Vocational schools and small laboratories want to teach robot programming and hand light parts between stations on a bench. They need a small six-axis desktop robot arm that moves like the large ones in industry. They own the arms, run them for up to six hours a day and pay for every repair. A worn drive or bearing must therefore be replaceable in their own workshop, with hand tools and a small press, without scrapping a housing. In lessons the arm often stands still for minutes with its load held out.

It works in dry, heated rooms with ordinary dust. One person carries it from bench to bench. Price matters: this is a middle-priced product, well below an industrial arm.

The maker is a small workshop for short-run machines, building 100 arms a year. It can't pay for moulds or dies, and nothing may need matched drilling or reaming at assembly.

| Need | Target or limit |
|---|---|
| Reach, waist axis to tool face | 429 mm |
| Payload with tool, counted at the tool face | 0.5 kg |
| Speed, first three joints / last three | 60°/s / 90°/s |
| Waist rotation | at least 300° |
| Base, without mating plugs | within 210 × 210 mm |
| Mass without controller | at most 7 kg |
| Supply, from a separate controller | 24 V, 150 W |
| Power cut in any position | arm and load stay up |
| Existing benches | four M8 bolts, 146 × 120 mm; 5 mm dowels, 139 × 142 mm |
| Existing tools | 17 mm spigot, three M3 screws on a 27 mm circle, two 2 mm pins on a 24 mm circle |

The designer's answer:

**What a level arm asks of each joint**

The worst static case is the arm stretched out level. The payload alone puts 0.5 × 9.81 × 0.44 = 2.2 N m on the shoulder. With the links I estimate 6.8 N m there and 3.3 N m at the elbow, both to be tested. The waist carries no weight in its direction of turning. It must only accelerate about 0.22 kg m²: reaching 60°/s in 0.1 s takes 2.3 N m.

| Axis | Needs, N m | Reduction | Rated / peak, N m |
|---|---|---|---|
| Waist | 2.3 | 72 | 4 / 7 |
| Shoulder | 6.8 | 44.4 | 10 / 18 |
| Elbow | 3.3 | 25 | 5 / 8 |
| Roll, bend | 0.45 | 20, 25 | 1 / 1.8, 1 / 2 |
| Flange | load offset | 10 | 0.2 / 0.45 |

Rated means 70 % of full current, after losses. The shoulder motor gives 0.55 × 0.7 × 44.4 = 17 N m before losses, and I count on 10. The flange can turn a 0.5 kg load whose centre lies 0.2 / 4.9 = 41 mm off its axis.

**Where the motors go**

| Choice | Alternative | Why it loses |
|---|---|---|
| Shoulder motor across the fork, with a belt | Gearhead on the shoulder axis | 0.55 × 0.7 × 20 = 7.7 N m before losses is too close to 6.8; motor, head and brake are 100 mm long, in an arm 64 mm wide |
| Waist motor beside the axis, with a belt | Motor on the axis | It blocks the way of the leads |
| Bend motor in the forearm | Motor at the elbow, with a shaft to the wrist | The shaft would share the 14 mm roll bore with three leads; the motor costs the elbow only 0.2 × 9.81 × 0.18 = 0.35 N m |
| Spring-applied brakes | Holding by motor current | The arm drops when power is cut |
| Printed housings | Milled ones | The block for the fork alone weighs about 13.6 kg |

Steppers with home switches keep the drives simple. A magnet strip on each of the first five axes tells the controller which way home lies.

**Belts that neither slip nor bend their shafts**

The shoulder pulley has 40 teeth of 5 mm pitch, so its pitch radius is 31.8 mm. At 10 N m the belt pulls 314 N, and the gearhead's shaft is good for 300 N radial. An outrigger with a 688 bearing therefore carries the far end of that shaft. The elbow belt pulls 157 N at rated torque and 251 N at its 8 N m peak, and does without one. Preload comes on top, so the full load on that shaft has to be worked out before release.

Small pulleys on the three large drives are keyed. Shoulder and elbow motor plates pivot on one screw and bear on an eccentric bush, which sets the tension. The waist plate slides in slots.

Three 5 mm spring pins carry torque from each joint pulley into plastic. At the shoulder's 18 N m each takes 18 / (3 × 0.0135) = 444 N, over 14.5 mm of plastic: 6.1 MPa. Whether printed ASA bears that without creep is to be tested. Spring pins also accept holes drilled in separate set-ups, so nothing is reamed at assembly.

At 18 N m the belt pulls 565 N outside the right shoulder bearing, which sees 565 × 86.75 / 75 = 654 N from it; it is rated 4.7 kN. The waist bearings stand 20 mm apart between centres. They see 18 / 0.02 = 900 N each, against 6.1 kN.

**A slim wrist**

Roll uses spur gears of module 0.8, with 18 and 36 teeth, round a hollow shaft. Bend uses a 6 mm wide belt. The flange motor sits in the wrist, on a plate that floats until the shaft has found the hub. The hub's own two bearings, shim and circlip keep tool pull off the gearhead.

**Twelve leads through moving joints**

In the arm, belts run on the right and leads on the left. The leads rise through the 32 mm waist hub. Nine go on up the left cheek and through the 16 mm shoulder stub, six through the elbow stub and four through the roll shaft. Grommets and ties give each joint its own span to twist. Five panel sockets have different pin counts, so plugs can't be swapped. Slack in the base lets the foot plate come off by 70 mm with its board plugged in.

**What 100 a year allows**

| Pieces | Material | Process | What it asks of the shape |
|---|---|---|---|
| Housings, covers, cable bridge, waist pulley | ASA | filament printing | a flat face to print on; bored bearing seats; brass inserts |
| Foot plate, deck, panel, motor plates, tie bar, outrigger, belt keeper | aluminium 6061-T6 | laser cutting, drilling; boring the outrigger's bearing seat | flat parts |
| Hub, carrier, rings, stubs, roll shaft, flange parts | aluminium 6061-T6 | turning, drilling; keyways in roll shaft and flange hub | seat and shoulder in one chucking where they must agree |
| Joint and wrist pulleys | aluminium 6061-T6 | turning from toothed bar | no separate tooth cutting |
| Tension cams | brass C360 | turning, milling | a hexagon for the spanner |
| Roll gears | steel C45 | turning, hobbing, broaching | teeth true to the bore |
| Junction board | FR4 | board house | four standoffs |

The main bought parts are geared steppers, brakes, belts, small pulleys, bearings, switches, connectors and fasteners.

**Going together and coming apart**

The deck with its bearings drops into the base. The fork's hub follows, and the waist drive is fitted from below. The arm goes between the fork's cheeks. Pulley and stub, each already in its bearing, are pressed in from the sides, and pins are driven after the screws are tight. Wrist, forearm and elbow are built on the bench and hung in the arm. Leads are drawn down without plugs and crimped in the base. Panel, foot plate and covers come last.

For service, covers open the upper three belts and the foot plate the waist belt, motors slide out, and the pressed-in pulleys and stubs have jacking threads. The arm's side frames stay bonded.

**Verdict on each target**

| Target | Verdict |
|---|---|
| Reach 429 mm | met: −9 + 139 + 233 + 68.5 = 431.5 mm |
| Payload 0.5 kg | to be tested; rated torque exceeds every estimated static load, at the flange for loads centred within 41 mm of its axis |
| Speeds | to be tested; the waist motor must turn at 720 rpm |
| Waist 300° | met: 330°, with the stop at 171° each way |
| Base 210 × 210 mm | met: 173 × 184 mm over the sockets |
| Mass 7 kg | to be weighed: specified at 6.2 kg, the sum of my link estimates, without the wrist brakes and second belts still to come. Carrying by one person, with the waist free to swing, is to be tried |
| 24 V, 150 W | voltage met; power to be tested. All joints at rated load deliver about 23 W; the rest is losses |
| Arm stays up | shoulder and elbow by calculation: brakes hold 14 and 8 N m against an estimated 6.8 and 3.3 N m. Missed at the wrist, which can creep: roll, bend and flange motors need spring-applied brakes too, sized with margin for 0.45 N m at the first two joints and 0.2 N m at the flange. Their room, weight and leads have to be worked out |
| Bench and tools | bench met: holes at 146 × 120 and 139 × 142 mm. Tools fit with pins up to 3 mm long: the flange's own locating pin fills the other 2 mm of one hole. The schools must be asked how long their pins are; longer ones need that locating pin moved. The tool's screws replace three of the flange's and must reach 8 to 12 mm past the tool face |
| Six hours a day, long holds | to be tested. Brakes close after 10 s at rest, then shoulder and elbow current halves; louvres cool both motors. Roll, bend and flange motors keep their running current in closed housings, so their heat must be measured too |
| Repair in the user's workshop | to be tested, above all drawing the spring pins |
| 100 a year, no moulds, no matched holes | no moulds and no matched holes: met. Printer time for 100 arms is still to be worked out |
| Middle price | not costed |

I accept some weak spots, but not the two that can hurt a pupil. The brakes sit behind the belts, so a broken belt drops its link: shoulder and elbow each need a second belt beside the first, either able to carry the joint alone, and a switch that stops the arm when one breaks. Shaft loads and covers have to be worked out for the added width. Without encoders, lost steps go unnoticed until the next homing. Only the controller keeps the forearm off the base, so after lost steps a hand can be crushed there, and between forearm and upper arm even without: each bench needs a guard round the arm's reach, with a door switch that stops the arm. The guard's size, its fixing to the bench and the switch's wiring to the controller's stop have to be worked out. Taking off the elbow means removing the plugs from six leads, and the home switches are bonded in. Gaps of 0.5 to 1.5 mm between the moving housings have no seals, which suits dry rooms only; how ordinary dust wears belts and roll gears needs a trial.

The model that follows still has single belts, no guard and no wrist brakes. I won't release it for building until all three are drawn in.

design.py (build123d, millimetres) builds the pieces and their assembly, and ends with product, the parts list, where each made piece names the folder of its shop programs. Part 1 of 5:

FILE: design.py
"""Six-axis desktop arm of 429 mm reach: printed housings, stepper motors, planetary heads and toothed belts."""
import math
from collections import namedtuple
from functools import cache

from build123d import *


# ---- Axes. In each link x points forward, y to the robot's left, z up. Belts run on the right, cables on the left.
SHOULDER_X, SHOULDER_Z = -9, 289.5
UPPER_ARM = 139  # shoulder to elbow
ROLL_RISE, FOREARM = 16, 233  # roll axis above the elbow axis; elbow to wrist centre
FLANGE_X = 68.5  # wrist centre to flange face
POSE = {"waist": 40, "shoulder": 17.3, "elbow": 99.7, "roll": -20, "bend": -24.5, "flange": 28}
LIMITS = {"waist": (-165, 165), "shoulder": (-100, 100), "elbow": (-40, 130), "roll": (-160, 160), "bend": (-110, 110), "flange": (-180, 180)}  # the controller keeps them, and the forearm off the base
RIGHT, LEFT = -1, 1

# ---- Outside of the base and the fork
FOOT_W, FOOT_T, FOOT_CORNER = 173, 5, 21.5
FOOT_HOLES, FOOT_HOLE_D = [(x, y) for x in (-73, 73) for y in (-60, 60)], 8.5  # for M8 bolts on washers of 16; one and a half diameters from every edge
FOOT_PINS, FOOT_PIN_D = [(x, y) for x in (-69.5, 69.5) for y in (-71, 71)], 5  # dowels in any two find the robot's place again; as far from the edge
BASE_R, BASE_TOP, BASE_FILLET = 84, 146, 5
BASE_PORTS, BASE_PORT_D = [(-35, 108), (-43.5, 13.5)], 5.5  # vent holes: bearing from +x, height
PANEL_Y, PANEL_W, PANEL_Z, PANEL_T = 86, 80, (11, BASE_TOP), 2  # the connector panel reaches the rim
PANEL_SCREWS = [(x, z) for x in (6 - PANEL_W / 2, PANEL_W / 2 - 6) for z in (PANEL_Z[0] + 6, PANEL_Z[1] - 6)]
SOCKET_X, SOCKET_Z, SOCKET_PITCH, SOCKET_WAY = -23, 40, 24, 22  # a column of four sockets; width of the window behind them
POWER_SOCKET, MOTOR_SOCKETS = (SOCKET_X, SOCKET_Z), {pins: (SOCKET_X, SOCKET_Z + SOCKET_PITCH * k) for pins, k in ((8, 3), (9, 2), (10, 1))}  # no two have the same pins
HOME_SOCKET = (-SOCKET_X, SOCKET_Z)
FORK_Z, FORK_GAP = 141.5, 33  # underside; half the gap between the cheeks
FORK_FLANK = [(81.5, 205), (80.3, 229), (77.7, 258), (74.2, 288), (67.5, 334)]  # radius, height
HEAD_R = 41  # the round end of both forks and of the elbow barrel
FORK_FRONT = [(29.5, 264), (29.5, 244), (34, 223), (41, 205.5), (50.5, 191), (64.5, 177), (84, 164.5)]
FORK_BACK = [(-50.6, 264), (-55.5, 241), (-66.5, 216), (-84, 184)]
THROAT = [(-95, 180), (-60, 214), (-17, 226), (20, 218), (38, 205.5), (53, 192.5), (70, 182), (95, 174)]
THROAT_FILLET, CHEEK_BLEND = 8, 1.5

# ---- Outside of the upper arm
ARM_W, CORE_W, BOSS_R = 32, 28, 40.5  # half width; half width of its core; shoulder boss
ARM_FRONT = [(30.5, 39), (25.3, 67), (25.3, 89), (26.6, 100)]
ARM_BACK = [(-52.5, 32), (-54.5, 64), (-42, 120)]
SCOOP_R, SCOOP_FOOT, SCOOP_LEAN = 38, (25.5, 65), 13  # hollow that the folded forearm lies in
CHEEK_W, CHEEK_SEAM, CHEEK_LAND, CHEEK_CHAMFER = 62, 54.5, 1, 5  # to the cover's face; to its seam; the land takes the knife edge off its rim
EGG_AT, EGG_R = (-12.6, 87.2), 40  # lower round of a cheek

# ---- Outside of the elbow, the forearm and the wrist
BARREL_W, BARREL_EDGE = 27, (1.6, 2.4)  # half width; its chamfer, on the side and across
ROLL_R, ROLL_X = 37.5, 143  # the roll seam
# Back and belly stand out over a flat, sunk flank, each along a crease. x; top; upper crease y, z; flank; lower crease y, z; underside
NOSE = [(-4, 36, 21.5, 22, 21, 21.5, 2, -9), (10, 44, 24.5, 27.5, 24, 24.5, 0, -13), (26, 50.5, 26.5, 32, 25.5, 26, -1.5, -16), (44, 53, 28.5, 34.5, 26, 26.8, -3, -17.5),
        (64, 53.5, 31, 36, 26.5, 28, -4.5, -19.5), (84, 54, 32.5, 37, 27.5, 29.5, -6, -22.5), (104, 53.5, 32.5, 36.5, 29, 30.5, -6, -23.5), (132, 51.5, 30.5, 35, 29, 29.5, -4, -19.5)]
NOSE_COVES = (3.5, 2.5)  # height of the slopes from the upper and the lower crease down to the flank
NOSE_SWELL = [(58, 22.5), (82, 29), (104, 33.5), (125, 36.7)]  # x, radius: the round that rises out of each flank, and runs on as the collar of the roll seam
ROLL_MARK = (114, 35.8, 10)  # the roll axis's zero mark: x, radius of its floor, and degrees to its minus and plus
FORE_X = ROLL_X + 0.5 - FOREARM  # the forearm is drawn about the wrist centre
FORE_H, FORE_GAP = 29, 26.5  # half height; half the gap of its fork
FORE_SIDE = [(FORE_X, 38), (-55, 43), (-15, 45.8), (35, 46)]  # x, half width
FORE_CROWN, FORE_EDGE = (2, 24.5), 6  # fall and height of the crowned side; fall where its chamfer meets the top
FORE_TIP, FORE_CORNER, FORE_FLAT = 33.5, 21.5, 41  # its rounded end: x in the middle and at the corners; y where its chamfer starts
FORE_DISH, FORE_OVAL = (-52, 70), (-56, 9, 12, 0.8)  # hollow in its top and its underside: x and radius; oval let into that: x, half axes, depth
WRIST_R, WRIST_W, WRIST_END = 32, 26, 56
WRIST_STEP = 13.5  # x where the barrel ends, and steps down to the nose
WRIST_ROOT, WRIST_SHOULDER = (16, 27.5), (40, 20.8)  # x and radius of the two rounds of the nose's outline
WRIST_END_W, WRIST_TAPER = 20, 7.5  # half width at its end; the angle at which its flat sides close in
WRIST_BAND = (3.8, 5)  # the chamfer round each side: on the side and across
FLANGE_D, FLANGE_T, FLANGE_BORE = 37.5, 5, 17


def polar(r, angle, centre=(0, 0)):
    return centre[0] + r * math.cos(math.radians(angle)), centre[1] + r * math.sin(math.radians(angle))


def toward(a, b):
    return math.degrees(math.atan2(b[1] - a[1], b[0] - a[0]))


def circle_of(d, count, first=0, centre=(0, 0)):
    """A bolt circle."""
    return [polar(d / 2, first + 360 * k / count, centre) for k in range(count)]


def lapped(pitch, small, large, centres):
    """Length of a belt round two pulleys, from their teeth and their distance."""
    r1, r2 = small * pitch / math.tau, large * pitch / math.tau
    a = math.asin((r2 - r1) / centres)
    return 2 * centres * math.cos(a) + r1 * (math.pi - 2 * a) + r2 * (math.pi + 2 * a)


class Belt(namedtuple("Belt", "pitch width teeth small large")):
    """An endless belt with GT teeth, and the teeth of its two pulleys."""

    @property
    def centres(self):
        c = self.pitch * self.teeth / 3
        for _ in range(30):
            c += (self.pitch * self.teeth - lapped(self.pitch, self.small, self.large, c)) / 2
        return c


# ---- Bought units and stock sizes
Bearing = namedtuple("Bearing", "bore od width")
B6810, B6807, B6804, B6705, B6801, B688 = Bearing(50, 65, 7), Bearing(35, 47, 7), Bearing(20, 32, 7), Bearing(25, 32, 4), Bearing(12, 21, 5), Bearing(8, 16, 5)
Motor = namedtuple("Motor", "side length corner socket")  # NEMA frame; socket: its middle, from the rear face, or 0 for a flying lead
NEMA17_48, NEMA17_40, NEMA17_30 = (Motor(42.3, length, 4.5, 4) for length in (48, 40, 30))
NEMA14_28, NEMA11_32, LEAD_OUTLET = Motor(35, 28, 4, 4), Motor(28, 32, 2.5, 0), (-8, 0)
Key = namedtuple("Key", "w length sunk at")  # DIN 6885 A; at: its middle, from the gearhead's or the gear's face
Head = namedtuple("Head", "d length ratio circle screw pilot shaft collar reach key")  # planetary gearhead; collar, reach: shoulder and end of its shaft, which has a flat if it has no key
KEYED, HEAD_KEY, END_WASHER = 8, Key(3, 16, 1.8, 13), 1  # gearheads with a shaft of 8 take an M3 screw and a washer on its end
WAIST_HEAD, SHOULDER_HEAD, ELBOW_HEAD = (Head(42, length, ratio, 35, 3, 25, KEYED, 4.25, reach, HEAD_KEY) for length, ratio, reach in ((38, 20, 22), (38, 20, 28), (28, 10, 22)))
SMALL_HEAD, FLANGE_HEAD = Head(28, 22, 10, 22, 3, 13, 6, 4, 12, None), Head(28, 22, 10, 32.5, 2.5, 16, 6, 0, 18, Key(2, 10, 1.2, 12))
Circlip = namedtuple("Circlip", "groove slot thickness width lug")  # DIN 471; groove, slot: diameter and width of its groove
CLIP_20, CLIP_12, SHIM = Circlip(19, 1.3, 1.2, 2.6, 4), Circlip(11.5, 1.1, 1, 1.8, 3.3), 0.5  # the shim in a clip's stack is chosen to take up the end play
FLAT, LOCK_WASHER, WASHER = 0.5, 0.9, {3: 0.5, 4: 0.8}  # depth of the flat on a shaft; DIN 127 M4, drawn pressed flat; ISO 7089
BRAKE_D, BRAKE_L, BRAKE_SCREWS = 39, 14, circle_of(33, 3, 60)
SOCKET = (5, 12, 8)  # a motor's plug socket: height, width, length
SENSOR_D, SENSOR_L, MAGNET_D, MAGNET_T = 4, 8, 4, 2  # Hall home switch and its magnet
STRIP_W = 3  # magnet strip: it covers an axis's travel on the plus side of home, to beyond its mechanical end, so the switch tells which way home lies, and the strip's end marks it
Arc = namedtuple("Arc", "r first span")
GT = {3: (0.381, 0.89), 5: (0.572, 1.31)}  # pitch: the belt's land inside and its back outside the pitch line
GT_GROOVE = {3: (1.15, 0.85, 0.3), 5: (1.97, 1.5, 0.5)}  # 3MGT and 5MGT: depth, radius of the floor, radius of the tips
GT_TOOTH = {3: [(0.3, 1.08), (0.68, 0.76), (0.82, 0.15), (1.03, 0)], 5: [(0.5, 1.87), (1.2, 1.3), (1.45, 0.25), (1.8, 0)]}  # half a belt tooth, with its root fillet
WAIST_BELT, SHOULDER_BELT, ELBOW_BELT, BEND_BELT = Belt(3, 15, 86, 20, 72), Belt(5, 15, 70, 18, 40), Belt(5, 15, 55, 16, 40), Belt(3, 6, 65, 16, 40)
Pulley = namedtuple("Pulley", "pitch teeth face flange rim bore")  # bought and flanged, with a keyway or two M3 set screws; rim: flange diameter
P20_3M, P18_5M, P16_5M, P16_3M = Pulley(3, 20, 16, 1, 22, 8), Pulley(5, 18, 16, 1, 31, 8), Pulley(5, 16, 16, 1, 28, 8), Pulley(3, 16, 7, 0.6, 18, 6)
CLEAR = {2.5: 2.9, 3: 3.4, 4: 4.5}  # clearance holes
PITCH = {2.5: 0.45, 3: 0.5, 4: 0.7}
LEAD_IN, PLAY = 0.4, 0.1  # chamfer of turned edges; what a spigot is under its bore
LIGHT_GRIP, SQUEEZE = 0.006, 0.002  # interference of a bearing in a metal seat; in a printed one, as a share of its size
GRIP = 0.01  # k6, on the pulleys and stubs, which come out by their jacking threads. The other journals are js6, and draw out by hand
WALL, SEAM = 3, 0.4  # printed walls; gap round a let-in cover
COVER_FLOOR, COVER_POCKET = 2.3, 6  # under the head of a cover screw; its counterbore

# ---- Inside the base
BASE_IN, RIM_IN = 80.5, 82.3
DECK_Z, DECK_T, DECK_D, DECK_HOLE = 131, 4, 160.2, 61
DECK_SCREWS = circle_of(150, 4, 45)
DECK_WINDOWS = [polar(59, a) for a in (0, 30, 60, 120, 150, 270)]
FOOT_SCREWS = [polar(75, a) for a in (35, 145, 215, 325)]
PILLARS, PILLAR_L = [(-44, -26), (44, -26), (-31, -64), (31, -64)], 50  # the first two also carry the tie bar
CARRIER_D, CARRIER_L, CARRIER_SCREWS = 80, 29, circle_of(72.5, 6)
WAIST_BEARINGS = (104, DECK_Z - B6810.width)
HUB_FLANGE, HUB_PILOT, HUB_BORE, HUB_SHOULDER = 80, 40, 32, 54
HUB_SCREWS, CLAMP_SCREWS, WAIST_PULLEY_SCREWS = circle_of(68, 6), circle_of(41, 3), circle_of(41, 3, 60)
WAIST_PINS, WAIST_PIN_D, WAIST_PIN_L = circle_of(41, 2, 30), 4, 20  # spring pins through pulley and clamp ring into the hub
CLAMP_T, CLAMP_BORE, CLAMP_SPIGOT, WAIST_PULLEY_W, WAIST_PULLEY_WEB = 5, 27, 30, 16.5, 7
WAIST_PULLEY_TOP = WAIST_BEARINGS[0] - CLAMP_T
WAIST_PULLEY_UNDER = WAIST_PULLEY_TOP - WAIST_PULLEY_WEB
PLATE_T = 3
DRIVE_Z = DECK_Z - PILLAR_L - PLATE_T
DRIVE_PLATE = [(-50, -19), (-50, -33), (-35.5, -70), (-16, -75), (16, -75), (35.5, -70), (50, -33), (50, -19), (39, -19), (14, -36.2), (-14, -36.2), (-39, -19)]  # nothing of it lies under the waist pulley
TIE_BAR = [(-49, -19.5), (-49, -32.5), (-41, -32.5), (0, -14), (41, -32.5), (49, -32.5), (49, -19.5), (7, -5), (-7, -5)]
TIE_POST, TIE_Z = (0, -8.5), DRIVE_Z - PLATE_T - 4  # the trunk is tied here, so that its twist doesn't reach the plugs
WAIST_MOTOR = (0, -WAIST_BELT.centres)
STOP_R, WAIST_HOME = 48, Arc(56, 92, 178)
WAIST_SWITCH = (-WAIST_HOME.r, 0)
STOP_D, STOP_L, STOP_OUT = 8, 24, 5  # dowel of the waist stop; it meets a screw head on the deck at 171 degrees
BOARD_AT, BOARD_SIZE, BOARD_T, BOARD_Z = (-10, 17), (88, 74), 1.6, FOOT_T + 8
BOARD_HOLES = [(x, y) for x in (-40, 40) for y in (-33, 33)]
BOARD_POSTS = [(BOARD_AT[0] + x, BOARD_AT[1] + y) for x, y in BOARD_HOLES]
PHASE_PLUGS, HOME_PLUG, POWER_PLUG = [(27.4 * k, 19) for k in (-1, 0, 1)], (12, 30), (-24, 30)  # JST XH headers toward the panel
MOTOR_PLUGS, SWITCH_PLUGS, BRAKE_PLUGS = [(13.7 * (k - 2.5), 9) for k in range(6)], [(11.2 * (k - 2.5), -30) for k in range(6)], [(22, -4), (32, -4)]  # toward the axes

# ---- Shoulder and elbow share their pulley, stub and bearings: places across, from the face of the link that they turn.
BEARING_AT, TEETH_AT, TEETH_W, HEADS_AT, FACE_AT = 2, 9.5, 15.5, 13.5, 4
SPIGOT_D, SPIGOT_L, PULLEY_BORE, JOINT_BORE = {RIGHT: 14, LEFT: 19}, 3, 10, 16  # the pulley's spigot is small, to leave a thick wall beside its pins; the stub's passes the leads
JOINT_SHOULDER, JOINT_RECESS, SEAT_BOSS = 38.5, 52, 56
PUSH_HOLES, PUSH_HOLE_D = circle_of(45, 3, 30), 3.4  # in the pulley's web: three pins of the press reach the outer ring of its bearing through them
JOINT_CIRCLE, JOINT_PIN_D, SHOULDER_PIN_L, ELBOW_PIN_L = 27, 5, 28, 20  # three spring pins between the screws carry the torque
GROMMET_L, TRUNK_D, ELBOW_LOOM_D, FORE_LOOM_D, WRIST_LOOM_D = 6, 8.6, 6.8, 6.2, 4.7  # split grommets grip the leads behind each joint: round nine, six, four and two of them
SLOT_TRAVEL, SWIVEL_HOLE = 2.4, 4.1
# A motor plate swings on its first screw and bears on an eccentric bush on its second, so no friction holds the belt; the other two clamp it in slots
SHOULDER_PLATE_HOLES, ELBOW_PLATE_HOLES = [(26.5, 11), (-26.5, 11), (22.5, -15.5), (-27, -14.5)], [(26.5, 1.5), (-26.5, 1.5), (27, 15), (-26.5, 15)]
SHOULDER_PLATE = [(-33, -20.5), (27.5, -20.5), (27.5, -4), (31.5, 4), (31.5, 20.5), (-33, 20.5)]
MOTOR_PLATE = [(-12, -21.3), (12, -21.3), (30.7, -3), (30.7, 20.5), (-31, 20.5), (-31, -8.5)]
CAM_D, CAM_THROW, CAM_FLANGE, CAM_FLANGE_T, CAM_HEX, CAM_H = 11, 1.8, 14, 1.2, 8, 4.2  # the throw lies within the friction circle: the bush locks itself
SHOULDER, ELBOW = (SHOULDER_X, SHOULDER_Z), (0, UPPER_ARM)

# ---- Inside the fork
SHOULDER_MOTOR = (-21, SHOULDER_Z - math.sqrt(SHOULDER_BELT.centres ** 2 - (SHOULDER_X + 21) ** 2))
SHOULDER_PLATE_SCREWS = [(SHOULDER_MOTOR[0] + x, SHOULDER_MOTOR[1] + z) for x, z in SHOULDER_PLATE_HOLES]
OUTRIGGER = [(-24.5, -11.5), (24.5, -11.5), (24.5, -4), (7, 12), (-7, 12), (-24.5, -4)]  # it carries the far end of the gearhead's shaft
OUTRIGGER_T, OUTRIGGER_POSTS, OUTRIGGER_POST_L, PINION_SHIM = 4, [(-20, -7), (20, -7)], 20, 1
BELT_ROOM, BELT_SKIN = 1.8, 1.4  # left round the shoulder belt; least wall over it
LOUVRE_W, FORK_LOUVRES = 3, [side * y for side in (RIGHT, LEFT) for y in (6, 12, 18)]
FORK_COVER_T, FORK_COVER_Z, FORK_COVER_R = 2.2, 168.5, 33.6
FORK_COVER_FRONT = [(38, 191), (28, 203), (20.6, 221), (16.8, 241), (17.8, 261.5)]
FORK_COVER_TOE = (41.5, 8)  # x and radius of its round front corner
FORK_COVER_BACK = [(-44.3, 265), (-50.3, 243), (-58.5, 220), (-63, 195)]
FORK_LAND = [(54, 171), (49.8, 175), (49.8, 195), (52.8, 212), (59, 220)]  # y, z: it takes the knife edges off the back of each cover's opening
FORK_COVER_SCREWS = [((-2, 243.5), 75.5), ((-31.5, 243.5), 68), ((11, 178.7), 77)]  # place; y of the seat under the head
NUT_TRAPS, BRIDGE_Y, BRIDGE_T = [(x, 242.5) for x in (-47, -17, 13)], 39.5, 5
BRIDGE_WAY, BRIDGE_SEAT, BRIDGE_LIP, SADDLE_H = (-2, 47), 14.4, 11, 4  # x and y of the trunk, in a grommet of 15 that the bridge squeezes onto a saddle; the opening of the lips that keep it
EYE, EYE_SLOT, EYE_BEARING, EYE_R = (12, 5, 4.5), (4, 1.5), 45, 40  # on a floor rib, for the tie of the shoulder's own leads
EYE_LEADS = {"motor": (0.8, 1.5), "brake": (-1.5, 0.8), "switch": (-1.35, 2.45)}  # where they lie on it: across and up
SHOULDER_HOME = Arc(32, 215, 130)
SHOULDER_SWITCH = polar(SHOULDER_HOME.r, SHOULDER_HOME.first, SHOULDER)
FLOOR_RIBS, RIB_T, RIB_H = 8, 3, 21
ZERO_MARK_Z, CHEEK_SEAM_AT = 156, (42, 238.5)

# ---- Inside the upper arm
ELBOW_MOTOR_LEAN, MOTOR_LIFT, MOTOR_GAP = 11, 1, 0.4  # the motor goes in lifted toward the elbow; what is left round it at both ends of its swing
ELBOW_MOTOR = polar(ELBOW_BELT.centres, 270 - ELBOW_MOTOR_LEAN, ELBOW)
ELBOW_PLATE_SCREWS = [polar(z, 90 - ELBOW_MOTOR_LEAN, polar(x, -ELBOW_MOTOR_LEAN, ELBOW_MOTOR)) for x, z in ELBOW_PLATE_HOLES]
TOP_SCREW, CABLE_WINDOW = (-38.5, 113), (-40, 99)
LEFT_FRAME_SCREWS = [*ELBOW_PLATE_SCREWS[::2], TOP_SCREW]
FRAME_DOWELS, DOWEL_D, FRAME_DOWEL_L = [(0, -25), (20.5, 78.5)], 4, 10  # they bring the two seats of the elbow in line
DOWEL_SLOT, DOWEL_LINE = 0.8, toward(*FRAME_DOWELS)  # the lower dowel only clocks its frame, in a slot that points at the upper one
ARM_LOUVRES = [(y, z) for y in range(-12, 13, 6) for z in (34, 86)]
CHEEK_FLOOR, CHEEK_WALL, CHEEK_LIP = 31, 2.5, 4.2
FRAME_MOUTH = {LEFT: BARREL_W + BEARING_AT + B6807.width, RIGHT: BARREL_W + BEARING_AT + B6807.width - 1}  # of the elbow's seats; the right one stands back from the belt
CHEEK_SCREWS, CHEEK_POST = [(-24.8, 123.8), (27.2, 127.3)], 56.5
KEEPER_SCREWS = [(-40, 106), (20.4, 95.5)]
KEEPER = [(-46, 97), (5, 97), (14, 90), (24.4, 90), (24.6, 102), (33.5, 131), (23.5, 133), (16, 110), (-22, 110), (-19, 128), (-28, 129.5), (-44.1, 109)]
ELBOW_HOME = Arc(32, 250, 45)
ELBOW_SWITCH = polar(ELBOW_HOME.r, ELBOW_HOME.first, ELBOW)
ARM_VENT, BOSS_HOLE = ((5.5, 19.5), (48.5, 66)), (-22, -27)  # window in each side; y and bearing of the hole in the boss

# ---- Inside the elbow housing
ELBOW_WALL, ELBOW_PAD, ELBOW_CAP_X, ELBOW_CAP_END = 2.6, 20.5, -19, 35.8
GEAR_MODULE, PINION_TEETH, GEAR_TEETH, BACKLASH = 0.8, 18, 36, 0.06
ROLL_MOTOR_Z = ROLL_RISE - GEAR_MODULE * (PINION_TEETH + GEAR_TEETH) / 2
ROLL_PLATE_X, ROLL_PLATE_SCREWS = 23, [(-18.7, 24.3), (18.7, 24.3)]
PINION_X, PINION_HUB, PINION_W, PINION_HUB_D = ROLL_PLATE_X + SMALL_HEAD.collar, 5.5, 8, 12
ROLL_BEARINGS, ROLL_TAIL, GEAR_W = (42.5, ROLL_X - B6804.width), 27, 10
GEAR_X, ROLL_KEY = ROLL_BEARINGS[0] - SHIM - GEAR_W, Key(3, GEAR_W, 1.8, GEAR_W / 2)  # a thin key, since the shaft is hollow
ROLL_FLANGE, ROLL_FLANGE_T, ROLL_BORE, ROLL_SCREWS = 44, 4, 14, circle_of(34, 4, 45)
ROLL_STOP_R, ROLL_STOP, ROLL_HOME = 31, 164, Arc(25.3, 105, 165)
ROLL_PIN_D, ROLL_PIN_L, ROLL_PIN_OUT = 4, 16, 3  # dowel of the roll stop
ELBOW_CAP_SCREWS = [(16, 33), (-16, 33)]  # clear of the roll bearing's way in, and within reach when the elbow hangs in the arm
ELBOW_CAP_TONGUE, TONGUE_T, TONGUE_W = Arc(HEAD_R - ELBOW_WALL - 1.2, 231, 16), 2, 6  # two of them hold the cap's lower edge, and pass beside the motor
LUG_AT, LUG_FOOT, LUG_PORTS, PORT_FLOOR = (24.5, 54.3), 9, [(31.5, -11), (39, -8)], 44

# ---- Inside the forearm and the wrist
FORE_SPLIT, FORE_WALL, FORE_BACK, CROTCH_X = 29, 2, -79, -33.5
FORE_COVER_SCREWS = [((x, z), y) for x, y in ((-80.5, 31.3), (-21, 38)) for z in (-24, 24)]  # place; y of the seat under the head
FORE_INSERT_BOSS = 7  # round the inserts of the two front screws; the cover's rim gives way to it
BEND_MOTOR, BEND_FACE = (-BEND_BELT.centres, 0), 27.5
BEND_PLATE_SCREWS = [(BEND_MOTOR[0], z) for z in (-19.5, 19.5)]
PIVOT_SEAT, PIVOT_BEARING, PIVOT_HEADS, PIVOT_TEETH = 25, 27.7, 33.7, (32.2, 39)  # places across the wrist
PIVOT_BORE, PIVOT_BUSH, PIVOT_SHOULDER, PIVOT_SCREWS, PIVOT_JACKS = 9, 10, 27, circle_of(18.5, 3, 60), circle_of(18.5, 3)
BEND_HOME = Arc(21, 130, 115)
BEND_SWITCH = polar(BEND_HOME.r, BEND_HOME.first)
WRIST_PLUG, WRIST_PLUG_SIZE = (-27, -13), (16, 7, 5)  # the wrist's leads part here, under the left cover
WRIST_IN, WRIST_CAP_X, WRIST_CAP_SCREWS = 20.5, -18, [(0, -19.5), (0, 19.5)]
CAP_BOSS = 4.6  # from a screw of the wrist's or the elbow's cap to the faces of its boss
LEAD_GROOVE, LEAD_GROOVE_W, LEAD_GROOVE_H = 256, 5, 3.2  # its bearing in the wrist's left side; the two leads lie in it while the wrist slides into the forearm
FLANGE_FACE, FLANGE_LAND, FLANGE_HOME_R = 37, 2, 15.3  # the land parts the two bearings, and holds each one way
FLANGE_WALL, FLANGE_BEARINGS = FLANGE_FACE + PLATE_T, (WRIST_END - 2 * B6801.width - FLANGE_LAND, WRIST_END - B6801.width)
FLANGE_PLATE, FLANGE_PLATE_SCREWS = (39.5, 31), [(17, -7), (-17, 7)]
WRIST_ROOM = [(10, WRIST_IN, 25, 2.5), (22, WRIST_IN, 24.5, 2.5), (FLANGE_WALL, 20.1, 19.2, 3.5)]  # x, half width, half height, chamfer
NECK_X, NECK_RECESS, NECK_FLOOR = WRIST_END + 0.5, 20, 3.5
NECK_L = FLANGE_X - FLANGE_T - NECK_X
TOOL_SCREWS, TOOL_PINS, TOOL_MARK, TOOL_PIN_D = circle_of(27, 6), circle_of(24, 2, 90), polar(16.5, 210), 2  # the third pin hole lets a tool fit one way only
TOOL_DOWEL, TOOL_DOWEL_L, TOOL_DOWEL_OUT = TOOL_PINS[0], 6, 2  # the spigot centres the flange, and a spring pin of the hub, standing so far into a pin hole, clocks it


# ======================================================================== Features
ADD, CUT, KEEP = Mode.ADD, Mode.SUBTRACT, Mode.INTERSECT
WAY = {"x": (1, 0, 0), "y": (0, 1, 0), "z": (0, 0, 1)}


def plane(axis, at):
    """The sketch plane square to an axis: its coordinates are (y, z), (x, z) or (x, y)."""
    return {"x": Plane.YZ.offset(at), "y": Plane.XZ.offset(-at), "z": Plane.XY.offset(at)}[axis]


def pad(sketch, axis, a, b, mode=ADD):
    """Extrudes a sketch along an axis, from a to b."""
    extrude(plane(axis, min(a, b)) * sketch, amount=abs(b - a), dir=WAY[axis], mode=mode)


def bosses(spots, d, axis, a, b, mode=ADD):
    with BuildSketch() as rounds:
        with Locations(*spots):
            Circle(d / 2)
    pad(rounds.sketch, axis, a, b, mode)


def holes(spots, d, axis, a, b):
    bosses(spots, d, axis, a, b, CUT)


def block(x, y, z, mode=ADD):
    """A box between two values on each axis."""
    with Locations((sum(x) / 2, sum(y) / 2, sum(z) / 2)):
        Box(abs(x[1] - x[0]), abs(y[1] - y[0]), abs(z[1] - z[0]), mode=mode)


def outline(points, radius=0):
    with BuildSketch() as shape:
        with BuildLine():
            Polyline(*points, close=True)
        make_face()
        if radius:
            fillet(shape.vertices(), radius)
    return shape.sketch


def mirrored(points):
    """The upper half of an outline, and its lower half."""
    return points + [(x, -y) for x, y in points[::-1]]


def turned(profile, axis="z", at=(0, 0), mode=ADD):
    """Revolves a profile of (diameter, place along the axis) about an axis through the point at."""
    frame = {"x": Plane((0, *at), x_dir=(0, 1, 0), z_dir=(0, 0, -1)), "y": Plane((at[0], 0, at[1]), x_dir=(1, 0, 0), z_dir=(0, 0, 1)), "z": Plane((*at, 0), x_dir=(1, 0, 0), z_dir=(0, -1, 0))}[axis]
    revolve(frame * outline([(d / 2, s) for d, s in profile]), Axis(frame.origin, WAY[axis]), mode=mode)


def inward(points, wall):
    """Points of a curve, moved to its left by wall."""
    moved = []
    for k, (x, y) in enumerate(points):
        (x0, y0), (x1, y1) = points[max(k - 1, 0)], points[min(k + 1, len(points) - 1)]
        run = math.hypot(x1 - x0, y1 - y0)
        moved.append((x - wall * (y1 - y0) / run, y + wall * (x1 - x0) / run))
    return moved


def heading(angle):
    """The way an outline runs where it passes anticlockwise through that angle of a round."""
    return polar(1, angle + 90)


# ======================================================================== Skins: the outer bodies, and with a wall the rooms inside them
@cache
def base_skin():
    with BuildPart() as base:
        with BuildSketch(Plane.XZ):
            with BuildLine():
                Polyline((BASE_R, FOOT_T + BASE_FILLET), (BASE_R, BASE_TOP), (0, BASE_TOP), (0, FOOT_T), (BASE_R + 2.3, FOOT_T), (BASE_R + 2.3, FOOT_T + 0.8))
                RadiusArc((BASE_R + 2.3, FOOT_T + 0.8), (BASE_R, FOOT_T + BASE_FILLET), BASE_FILLET)
            make_face()
        revolve(axis=Axis.Z)
    return base.part


@cache
def fork_drum(wall=0):
    """The round body that the fork and its covers are cut from."""
    flank = [(r - wall, z) for r, z in FORK_FLANK]
    with BuildPart() as drum:
        with BuildSketch(Plane.XZ):
            with BuildLine():
                Polyline(flank[-1], (0, flank[-1][1]), (0, FORK_Z + wall), (flank[0][0], FORK_Z + wall), flank[0])
                Spline(*flank, tangents=((0, 1), (-0.17, 1)))
            make_face()
        revolve(axis=Axis.Z)
    return drum.part.rotate(Axis.Z, 180)


@cache
def fork_skin(wall=0):
    r = HEAD_R - wall
    front, back = inward(FORK_FRONT[::-1], wall), inward(FORK_BACK, wall)
    with BuildSketch() as side:
        with BuildLine():
            Spline(*front, polar(r, -6, SHOULDER), tangents=((-1, 0.55), heading(-6)))
            CenterArc(SHOULDER, r, -6, 184)
            Spline(polar(r, 178, SHOULDER), *back, tangents=(heading(178), (-0.55, -1)))
            Polyline(back[-1], (back[-1][0], FORK_Z - 1), (front[0][0], FORK_Z - 1), front[0])
        make_face()
    floor = inward(THROAT[::-1], wall)
    with BuildSketch() as above:
        with BuildLine():
            Spline(*floor)
            Polyline(floor[-1], (floor[-1][0], 400), (floor[0][0], 400), floor[0])
        make_face()
    with BuildPart() as throat:
        pad(above.sketch, "y", -FORK_GAP - wall, FORK_GAP + wall)
        fillet(throat.edges().filter_by(GeomType.BSPLINE), THROAT_FILLET + wall)
    with BuildPart() as fork:
        add(fork_drum(wall and wall + 1))
        pad(side.sketch, "y", -100, 100, KEEP)
        if not wall:
            fillet([e for e in fork.edges() if e.geom_type == GeomType.BSPLINE and (e @ 0.5).Z > FORK_FRONT[-1][1] and abs((e @ 0.5).Y) > 1], 1.5)
        add(throat.part, mode=CUT)
        if not wall:
            fillet([e for e in fork.edges() if all(abs(abs((e @ t).Y) - FORK_GAP) < 0.01 for t in (0, 0.5, 1)) and max((e @ t).Z for t in (0, 0.5, 1)) > SHOULDER_Z - 10], CHEEK_BLEND)
    return fork.part


@cache
def arm_outline(wall=0):
    r = BOSS_R - wall
    front, back = inward(ARM_FRONT, wall), inward(ARM_BACK[::-1], wall)
    with BuildSketch() as side:
        with BuildLine():
            CenterArc((0, 0), r, 203, 179)
            Spline(polar(r, 22), *front, tangents=(heading(22), (0.3, 1)))
            Polyline(front[-1], (front[-1][0] - 14, front[-1][1] + 14), back[0])
            Spline(*back, polar(r, 203), tangents=((-0.27, -1), heading(203)))
        make_face()
        with Locations(ELBOW):
            Circle(HEAD_R + 1.5 + wall, mode=CUT)
    return side.sketch


def scoop(wall=0):
    with Locations(Pos(SCOOP_FOOT[0], 0, SCOOP_FOOT[1]) * Rot(0, -SCOOP_LEAN, 0) * Pos(SCOOP_R, 0, 15)):
        Cylinder(SCOOP_R + wall, 70, mode=CUT)


@cache
def egg(wall=0):
    """Outline of an elbow cheek: the round about the elbow, the lower round, a full back and a hollow front."""
    r, top = EGG_R - wall, HEAD_R - wall
    with BuildSketch() as shape:
        with BuildLine():
            CenterArc(ELBOW, top, -22, 184)
            Spline(polar(top, 162, ELBOW), polar(r, 171, EGG_AT), tangents=(heading(162), heading(171)))
            CenterArc(EGG_AT, r, 171, 184)
            Spline(polar(r, -5, EGG_AT), polar(top, -22, ELBOW), tangents=(heading(-5), heading(-22)))
        make_face()
    return shape.sketch


def barrel(radius, half_width, edge):
    """A round about y, with a chamfer on each side."""
    d, (inset, across) = 2 * radius, edge
    turned([(0, -half_width), (d - 2 * inset, -half_width), (d, across - half_width), (d, half_width - across), (d - 2 * inset, half_width), (0, half_width)], "y")


def nose_section(row, wall=0):
    """With a wall, the room inside, which doesn't follow the creases."""
    x, top, y1, z1, side, y0, z0, bottom = row
    if wall:
        edge = [(side - wall, z1 - wall / 2), (side - wall, z0 + wall / 2)]
    else:
        edge = [(y1, z1), (side, z1 - NOSE_COVES[0]), (side, z0 + NOSE_COVES[1]), (y0, z0)]
    with BuildSketch(plane("x", x)) as section:
        with BuildLine():
            for (y, z), crown in ((edge[0], top - wall), (edge[-1], bottom + wall)):
                ThreePointArc((y, z), (0, crown), (-y, z))
            for s in (RIGHT, LEFT):
                Polyline(*((s * y, z) for y, z in edge))
        make_face()
    return section.sketch


@cache
def elbow_skin(wall=0):
    with BuildPart() as elbow:
        if wall:
            bosses([(0, 0)], 2 * (HEAD_R - wall), "y", wall - BARREL_W, BARREL_W - wall)
        else:
            barrel(HEAD_R, BARREL_W, BARREL_EDGE)
        loft([nose_section(row, wall) for row in NOSE])
        with BuildSketch(plane("z", ROLL_RISE)):
            with BuildLine():
                swell = Spline(*((x, r - wall) for x, r in NOSE_SWELL))
                Polyline(swell @ 1, (ROLL_X, ROLL_R - wall), (ROLL_X, 0), (NOSE_SWELL[0][0], 0), swell @ 0)
            make_face()
        revolve(axis=Axis((0, 0, ROLL_RISE), WAY["x"]))
    return elbow.part


def forearm_section(x, w, wall=0):
    h, cy, cz, edge = FORE_H - wall, w - FORE_CROWN[0] - wall, FORE_CROWN[1] - 0.4 * wall, w - FORE_EDGE - 0.6 * wall
    with BuildSketch(plane("x", x)) as section:
        with BuildLine():
            for s in (1, -1):
                ThreePointArc((s * cy, -s * cz), (s * (w - wall), 0), (s * cy, s * cz))
                Polyline((s * cy, s * cz), (s * edge, s * h), (-s * edge, s * h), (-s * cy, s * cz))
        make_face()
    return section.sketch


@cache
def forearm_skin(wall=0):
    tip_r = ((FORE_TIP - FORE_CORNER) ** 2 + FORE_H ** 2) / (2 * (FORE_TIP - FORE_CORNER))
    tip, flat, collar = 2 * (tip_r - wall), FORE_FLAT - 0.4 * wall, 2 * (ROLL_R - wall)
    with BuildPart() as end:
        turned([(0, -flat - 8), (tip - 13, -flat - 8), (tip, -flat), (tip, flat), (tip - 13, flat + 8), (0, flat + 8)], "y", (FORE_TIP - tip_r, 0))
        block((FORE_X - 1, FORE_TIP - tip_r), (-60, 60), (-40, 40))
        turned([(2 * WRIST_R + 0.6 - 2 * wall, -FORE_GAP), (2 * WRIST_R + 0.6 - 2 * wall, FORE_GAP), (80 - 2 * wall, 50), (120, 50), (120, -50), (80 - 2 * wall, -50)], "y", mode=CUT)
        block((FORE_X - 1, 0), (-60, 60), (-40, 40))
    with BuildPart() as forearm:
        loft([forearm_section(x, w, wall) for x, w in FORE_SIDE])
        add(end.part, mode=KEEP)
        turned([(0, FORE_X - 1), (collar + 0.6, FORE_X - 1), (collar + 42, FORE_X + 26), (collar + 42, 40), (0, 40)], "x", mode=KEEP)  # the corners run out into the roll seam
        turned([(0, FORE_X), (collar, FORE_X), (collar - 0.6, FORE_X + 5), (collar - 5, FORE_X + 16), (collar - 15, FORE_X + 44), (0, FORE_X + 44)], "x")
    return forearm.part


def wrist_section(row):
    x, w, h, c = row
    return plane("x", x) * outline([(w, h - c), (w - c, h), (c - w, h), (-w, h - c), (-w, c - h), (c - w, -h), (w - c, -h), (w, c - h)])


def wrist_outline(inset):
    """The nose from the side: two rounds and their tangents."""
    (x0, r0), (x1, r1) = WRIST_ROOT, WRIST_SHOULDER
    angle = math.degrees(math.acos((r0 - r1) / (x1 - x0)))
    with BuildSketch() as shape:
        with BuildLine():
            root, shoulder = CenterArc((x0, 0), r0 - inset, angle, 360 - 2 * angle), CenterArc((x1, 0), r1 - inset, -angle, 2 * angle)
            Line(root @ 1, shoulder @ 0)
            Line(shoulder @ 1, root @ 0)
        make_face()
    return shape.sketch


@cache
def wrist_skin():
    (inset, across), slope, reach = WRIST_BAND, math.tan(math.radians(WRIST_TAPER)), 2 * WRIST_R
    outlines = [Plane((0, side * (WRIST_END_W + slope * WRIST_END - depth), 0), x_dir=(1, -side * slope, 0), z_dir=(-side * slope, -1, 0)) * wrist_outline(edge)
                for side, depth, edge in ((RIGHT, 0, inset), (RIGHT, across, 0), (LEFT, across, 0), (LEFT, 0, inset))]
    with BuildPart() as nose:
        loft(outlines, ruled=True)
        block((WRIST_STEP, WRIST_END), (-reach, reach), (-reach, reach), KEEP)
        bosses([(0, 0)], FLANGE_D, "x", WRIST_SHOULDER[0], WRIST_END)  # the neck, in line with the flange hub
    with BuildPart() as wrist:
        barrel(WRIST_R, WRIST_W, WRIST_BAND)
        block((WRIST_STEP, reach), (-reach, reach), (-reach, reach), CUT)
        add(nose.part)
    return wrist.part


# ======================================================================== Frames of the links, in the drawn pose
BASE = Location()
FORK = Rot(0, 0, POSE["waist"] - 90)
ARM = FORK * Pos(SHOULDER_X, 0, SHOULDER_Z) * Rot(0, POSE["shoulder"], 0)
NOSE_AT = ARM * Pos(0, 0, UPPER_ARM) * Rot(0, POSE["elbow"] - 90, 0)
FORE = NOSE_AT * Pos(FOREARM, 0, ROLL_RISE) * Rot(POSE["roll"], 0, 0)
WRIST = FORE * Rot(0, POSE["bend"], 0)
TOOL = WRIST * Rot(POSE["flange"], 0, 0)


def seat(axis, at, spot=(0, 0), way=1, spin=0):
    """Where a screw, bearing or pulley sits: its z runs along the axis, that way, and it is turned by spin."""
    where = plane(axis, at)
    return Location(Plane(where.from_local_coords(spot), x_dir=where.x_dir, z_dir=Vector(WAY[axis]) * way)) * Rot(0, 0, spin)


def seats(axis, at, spots, way=1, spin=0):
    return [seat(axis, at, spot, way, spin) for spot in spots]


def stepped(screws, side, shift=0):
    """Seats on one side of a link, each at its own depth."""
    return [seat("y", side * (y + shift), spot, side) for spot, y in screws]


def on_face(place, z, spots):
    return [place * Pos(*spot, z) for spot in spots]


def insert_holes(spots, d, axis, face, way, depth):
    """For heat-set inserts, in a face that looks that way."""
    holes(spots, d + 1, axis, face, face - way * depth)


def countersinks(spots, d, axis, face, way, depth):
    cone = (2.24 * d - CLEAR[d]) / 2
    for spot in spots:
        turned([(0, face), (2.24 * d, face), (CLEAR[d], face - way * cone), (CLEAR[d], face - way * depth), (0, face - way * depth)], axis, spot, CUT)


def tapped(spots, d, face, way, depth):
    """Blind threads along z: the tap drill goes three pitches deeper."""
    drill, end = d - PITCH[d], face - way * (depth + 3 * PITCH[d])
    for spot in spots:
        turned([(0, face), (d, face), (d, face - way * depth), (drill, face - way * depth), (drill, end), (0, end - way * 0.3 * drill)], "z", spot, CUT)


def blind(spots, d, face, way, depth):
    """Drilled holes along z, with the cone of the drill."""
    for spot in spots:
        turned([(0, face), (d, face), (d, face - way * depth), (0, face - way * (depth + 0.3 * d))], "z", spot, CUT)


def spigot_hole(side, face, floor):
    """In a side of a link, with a lead-in: for the pulley on the right, for the stub on the left."""
    d = SPIGOT_D[side] + 0.2
    turned([(0, side * face), (d + 1, side * face), (d, side * (face - 0.5)), (d, side * floor), (0, side * floor)], "y", mode=CUT)


def key_seat(d, key):
    """The floor of a key's slot, on +x of a shaft."""
    return Pos(d / 2 - key.sunk, 0, key.at) * Rot(0, 90, 0)


def keyway_top(d, key):
    return d / 2 - key.sunk + key.w + 0.2


def keyway(d, key, z0, z1):
    """Through a hub, on +x."""
    block((0, keyway_top(d, key)), (-key.w / 2, key.w / 2), (z0, z1), CUT)


def groove_of(clip, face):
    """Diameter and ends of the groove for a circlip that bears on a face above it."""
    return clip.groove, face - clip.slot, face


def groove(d, z0, z1):
    turned([(d, z0), (d + 3, z0), (d + 3, z1), (d, z1)], mode=CUT)


def seat_d(bearing):
    return round(bearing.od * (1 - SQUEEZE), 2)


def bearing_seat(bearing, axis, mouth, floor, end, at=(0, 0)):
    """A bored seat from its mouth, with a lead-in, to its floor; the lip behind it clears the inner ring."""
    way, d, lip = math.copysign(0.6, floor - mouth), seat_d(bearing), bearing.od - 0.3 * (bearing.od - bearing.bore)
    turned([(0, mouth), (bearing.od + 0.8, mouth), (d, mouth + way), (d, floor), (lip, floor), (lip, end), (0, end)], axis, at, CUT)


def sector(arc, width=STRIP_W + 2 * PLAY, beyond=0):
    """A band along an arc, and so many degrees beyond its ends."""
    first, span = arc.first - beyond, arc.span + 2 * beyond
    with BuildSketch() as band:
        with BuildLine():
            inner, outer = (CenterArc((0, 0), arc.r + s * width / 2, first, span) for s in (-1, 1))
            for end in (0, 1):
                Line(inner @ end, outer @ end)
        make_face()
    return band.sketch


def louvres(spots, length, angle):
    with BuildSketch() as row:
        slots(spots, LOUVRE_W, angle, length - LOUVRE_W, ADD)
    return row.sketch


def slots(spots, d, angle=0, travel=SLOT_TRAVEL, mode=CUT):
    with Locations(*spots):
        SlotCenterToCenter(travel, d, rotation=angle, mode=mode)


def flank(bands, side):
    """The outline of bands (diameter, from, to) with lead-ins on their edges; side is 1 for an outside and -1 for a bore."""
    points = []
    for k, (d, z0, z1) in enumerate(bands):
        before, after = (side * (d - bands[i][0]) > 1.5 if 0 <= i < len(bands) else True for i in (k - 1, k + 1))
        c = LEAD_IN * (z1 - z0 > 1.1)
        points += [(d - side * 2 * c, z0), (d, z0 + c)] if before and c else [(d, z0)]
        points += [(d, z1 - c), (d - side * 2 * c, z1)] if after and c else [(d, z1)]
    return points


def lathe_body(outside, bore):
    turned(flank(outside, 1) + (flank(bore, -1)[::-1] if bore else [(0, outside[-1][2]), (0, outside[0][1])]))


def rim_d(pitch, teeth):
    return pitch * teeth / math.pi - 2 * GT[pitch][0]


def pulley_arcs(pitch, teeth):
    """The outline of a GT pulley as arcs through three points: tip round, groove, tip round and land, with a groove on +x."""
    (depth, floor, tip), rim = GT_GROOVE[pitch], rim_d(pitch, teeth) / 2
    low, high = rim - depth + floor, rim - tip
    half = math.degrees(math.acos((low ** 2 + high ** 2 - (floor + tip) ** 2) / (2 * low * high)))
    centre, edge = Vector(polar(high, half)), Vector(polar(rim, half))
    side = Vector(low, 0) + (centre - Vector(low, 0)) * floor / (floor + tip)
    crown = centre + (edge + side - centre * 2).normalized() * tip
    rise = [(p.X, p.Y) for p in (side, crown, edge)]
    fall = [(x, -y) for x, y in rise[::-1]]
    tooth = [fall, [fall[2], (rim - depth, 0), rise[0]], rise, [rise[2], polar(rim, 180 / teeth), polar(rim, 360 / teeth - half)]]
    return [[polar(y, a + 90, polar(x, a)) for x, y in arc] for a in (360 * k / teeth for k in range(teeth)) for arc in tooth]

@cache
def toothed(pitch, teeth):
    with BuildSketch() as wheel:
        add(Face(Wire([Edge.make_three_point_arc(*arc) for arc in pulley_arcs(pitch, teeth)])))
    return wheel.sketch


def pulley_body(outside, bore, b):
    """The large pulley of a belt, turned from toothed bar: the last band is its rim."""
    d, z0, z1 = outside[-1]
    pad(toothed(b.pitch, b.large), "z", outside[0][1], z1)
    turned([p for p in flank(outside, 1) if p[0] < d - 1] + [(d + 1, z0), (d + 1, z1)] + flank(bore, -1)[::-1], mode=KEEP)


def head_screws(head):
    return circle_of(head.circle, 4, 45)


def head_seat(head, at=(0, 0)):
    """Pilot hole and screws of a gearhead, in a plate."""
    holes([at], head.pilot + 0.2, "z", 0, PLATE_T)
    countersinks([(x + at[0], y + at[1]) for x, y in head_screws(head)], head.screw, "z", PLATE_T, 1, PLATE_T)


# ======================================================================== Base: its front looks to -y
def make_foot_plate():
    with BuildPart() as plate:
        with BuildSketch():
            Rectangle(FOOT_W, FOOT_W)
            chamfer(vertices(), FOOT_CORNER)
        extrude(amount=FOOT_T)
        holes(FOOT_HOLES, FOOT_HOLE_D, "z", 0, FOOT_T)
        holes(FOOT_PINS, FOOT_PIN_D, "z", 0, FOOT_T)
        countersinks(FOOT_SCREWS, 4, "z", 0, -1, FOOT_T)
        holes(BOARD_POSTS, 3, "z", 0, FOOT_T)  # M3
    return plate.part


def make_base_housing():
    with BuildPart() as base:
        add(base_skin())
        block((-PANEL_W / 2, PANEL_W / 2), (70, PANEL_Y), (FOOT_T, PANEL_Z[1]))  # pad of the connector panel
        turned([(0, FOOT_T), (2 * BASE_IN, FOOT_T), (2 * BASE_IN, FORK_Z - 3), (2 * RIM_IN, FORK_Z - 1.2), (2 * RIM_IN, BASE_TOP), (0, BASE_TOP)], mode=CUT)
        for x, y in FOOT_SCREWS:
            with Locations(Rot(0, 0, math.degrees(math.atan2(y, x))) * Pos(76.5, 0, FOOT_T + 6)):
                Box(11, 9, 12)
        for x, y in DECK_SCREWS:  # corbels under the deck
            corbel = Plane((0, 0, 0), x_dir=(x, y, 0), z_dir=(y, -x, 0)) * outline([(70.5, DECK_Z), (82, DECK_Z), (82, DECK_Z - 24), (70.5, DECK_Z - 11)])
            extrude(corbel, amount=4.5, both=True)
        insert_holes(FOOT_SCREWS, 4, "z", FOOT_T, -1, 9)
        insert_holes(DECK_SCREWS, 4, "z", DECK_Z, 1, 9)
        half = SOCKET_WAY / 2
        for x, z in (MOTOR_SOCKETS[8], HOME_SOCKET):  # windows behind the panel, with gables that print without support
            pad(outline([(x - half, SOCKET_Z - half), (x + half, SOCKET_Z - half), (x + half, z + half / 2), (x, z + 1.6 * half), (x - half, z + half / 2)]), "y", 60, PANEL_Y, CUT)
        insert_holes(PANEL_SCREWS, 3, "y", PANEL_Y, 1, 6)
        for bearing, z in BASE_PORTS:
            with Locations(Rot(0, 0, bearing) * Pos(BASE_R, 0, z) * Rot(0, 90, 0)):
                Cylinder(BASE_PORT_D / 2, 10, mode=CUT)
    return base.part


def make_connector_panel():
    with BuildPart() as panel:
        with BuildSketch():
            with Locations((0, sum(PANEL_Z) / 2)):
                RectangleRounded(PANEL_W, PANEL_Z[1] - PANEL_Z[0], 3)
        extrude(amount=PANEL_T)
        holes([*MOTOR_SOCKETS.values(), HOME_SOCKET, POWER_SOCKET], 16.2, "z", 0, PANEL_T)  # GX16 sockets
        holes(PANEL_SCREWS, CLEAR[3], "z", 0, PANEL_T)
    return panel.part


def make_deck():
    with BuildPart() as deck:
        bosses([(0, 0)], DECK_D, "z", 0, DECK_T)
        holes([(0, 0)], DECK_HOLE, "z", 0, DECK_T)
        holes(DECK_WINDOWS, 24, "z", 0, DECK_T)
        holes(DECK_SCREWS, CLEAR[4], "z", 0, DECK_T)
        countersinks(CARRIER_SCREWS + PILLARS, 4, "z", DECK_T, 1, DECK_T)
        holes([(0, STOP_R)], 4, "z", 0, DECK_T)  # M4
        holes([WAIST_SWITCH], SENSOR_D + PLAY, "z", 0, DECK_T)
    return deck.part


def make_drive_plate():
    with BuildPart() as plate:
        with BuildSketch():
            add(outline(DRIVE_PLATE, 4))
            slots(PILLARS, CLEAR[4], 90)  # it slides to tension the belt
        extrude(amount=PLATE_T)
        head_seat(WAIST_HEAD, WAIST_MOTOR)
    return plate.part


def make_tie_bar():
    with BuildPart() as bar:
        pad(outline(TIE_BAR, 2.5), "z", 0, PLATE_T)
        holes(PILLARS[:2], CLEAR[4], "z", 0, PLATE_T)
        holes([TIE_POST], 3, "z", 0, PLATE_T)  # M3
    return bar.part


def make_junction_board():
    with BuildPart() as board:
        with BuildSketch():
            Rectangle(*BOARD_SIZE)
        extrude(amount=BOARD_T)
        holes(BOARD_HOLES, 3.2, "z", 0, BOARD_T)
    return board.part


CARRIER = [(CARRIER_D, -CARRIER_L, 0)], [(DECK_HOLE, -CARRIER_L, 2 - CARRIER_L), (B6810.od - LIGHT_GRIP, 2 - CARRIER_L, 0)]


def make_bearing_carrier():
    with BuildPart() as carrier:
        lathe_body(*CARRIER)
        tapped(CARRIER_SCREWS, 4, 0, 1, 8)
    return carrier.part


def spacer_bands(bearing, length):
    return [(bearing.od - PLAY, 0, length)], [(bearing.od - 4, 0, length)]


WAIST_SPACER = spacer_bands(B6810, WAIST_BEARINGS[1] - WAIST_BEARINGS[0] - B6810.width)
HUB_SPACER = [(HUB_SHOULDER, *WAIST_SPACER[0][0][1:])], [(B6810.bore + PLAY, *WAIST_SPACER[0][0][1:])]


def make_waist_spacer():
    with BuildPart() as spacer:
        lathe_body(*WAIST_SPACER)
    return spacer.part


def make_hub_spacer():  # between the inner rings
    with BuildPart() as spacer:
        lathe_body(*HUB_SPACER)
    return spacer.part


HUB_JOURNAL = B6810.bore - 0.01  # near h6: the fork is lowered in by hand
HUB_END, HUB_SEAT = WAIST_BEARINGS[0] + 0.2 - FORK_Z, DECK_Z - FORK_Z  # it ends short, so that the clamp ring squeezes both inner rings and their spacer
WAIST_PIN_DEPTH = WAIST_PULLEY_UNDER + WAIST_PIN_L + 1 - FORK_Z - HUB_END
WAIST_HUB = [(HUB_JOURNAL, HUB_END, HUB_SEAT), (HUB_SHOULDER, HUB_SEAT, -5), (HUB_FLANGE, -5, 0), (HUB_PILOT - PLAY, 0, 3.5)], [(HUB_BORE, HUB_END, 3.5)]


def make_waist_hub():
    with BuildPart() as hub:
        lathe_body(*WAIST_HUB)
        countersinks(HUB_SCREWS, 4, "z", -5, -1, 5)
        tapped(CLAMP_SCREWS + WAIST_PULLEY_SCREWS, 4, HUB_END, -1, 9)
        blind(WAIST_PINS, WAIST_PIN_D, HUB_END, -1, WAIST_PIN_DEPTH)
    return hub.part


CLAMP_RING = [(CLAMP_SPIGOT - PLAY, -3, 0), (HUB_SHOULDER, 0, CLAMP_T), (HUB_BORE - PLAY, CLAMP_T, CLAMP_T + 3)], [(CLAMP_BORE, -3, CLAMP_T + 3)]


def make_clamp_ring():
    with BuildPart() as ring:
        lathe_body(*CLAMP_RING)
        countersinks(CLAMP_SCREWS, 4, "z", 0, -1, CLAMP_T)
        holes(WAIST_PULLEY_SCREWS, CLEAR[4], "z", 0, CLAMP_T)
        holes(WAIST_PINS, WAIST_PIN_D, "z", 0, CLAMP_T)
    return ring.part


def make_waist_pulley():
    web = -WAIST_PULLEY_WEB
    with BuildPart() as pulley:
        pad(toothed(WAIST_BELT.pitch, WAIST_BELT.large), "z", -WAIST_PULLEY_W, 0)
        turned([(0, 0), (CLAMP_SPIGOT + 1.2, 0), (CLAMP_SPIGOT + 0.2, -0.5), (CLAMP_SPIGOT + 0.2, web), (54, web), (56, -WAIST_PULLEY_W), (0, -WAIST_PULLEY_W)], mode=CUT)
        holes(WAIST_PULLEY_SCREWS, CLEAR[4], "z", web, 0)
        holes(WAIST_PINS, WAIST_PIN_D, "z", web, 0)
    return pulley.part


# ======================================================================== Shoulder fork
@cache
def fork_cover_outline(wall=0):
    r, (toe_x, toe_r) = FORK_COVER_R - wall, FORK_COVER_TOE
    toe, low = (toe_x, FORK_COVER_Z + toe_r), FORK_COVER_Z + wall
    front, back = inward(FORK_COVER_FRONT, wall), inward(FORK_COVER_BACK, wall)
    heel = (FORK_COVER_BACK[-1][0] + toe_r, toe[1])
    with BuildSketch() as shape:
        with BuildLine():
            Line((heel[0], low), (toe_x, low))
            CenterArc(toe, toe_r - wall, -90, 138)
            Spline(polar(toe_r - wall, 48, toe), *front, polar(r, -16, SHOULDER), tangents=(heading(48), heading(-16)))
            CenterArc(SHOULDER, r, -16, 192)
            Spline(polar(r, 176, SHOULDER), *back, polar(toe_r - wall, 180, heel), tangents=(heading(176), heading(180)))
            CenterArc(heel, toe_r - wall, 180, 90)
        make_face()
    return shape.sketch


def motor_passage(motor, at):
    """The outline that a motor and its socket pass through on their way in."""
    with BuildSketch() as passage:
        with Locations((at[0], at[1] + 0.8)):
            Rectangle(motor.side + 1, motor.side + 2.6)
            chamfer(passage.vertices(), motor.corner)
            with Locations(((motor.side + SOCKET[0]) / 2, 0)):
                Rectangle(SOCKET[0] + 1, SOCKET[1] + 2.6)
    return passage.sketch


BELT_ROOM_D = rim_d(SHOULDER_BELT.pitch, SHOULDER_BELT.large) + 2 * (sum(GT[SHOULDER_BELT.pitch]) + BELT_ROOM)


@cache
def belt_room():
    """What the fork and its right cover leave free round the shoulder belt"""
    with BuildPart() as room:
        bosses([SHOULDER], BELT_ROOM_D, "y", -ARM_W - TEETH_AT, -ARM_W - TEETH_AT - TEETH_W - BELT_ROOM)
        add(fork_drum(BELT_SKIN), mode=KEEP)
    return room.part


EYE_AT, BRIDGE_Z = Rot(0, 0, EYE_BEARING) * Pos(EYE_R, 0, FORK_Z + RIB_H + EYE[2]), NUT_TRAPS[0][1]
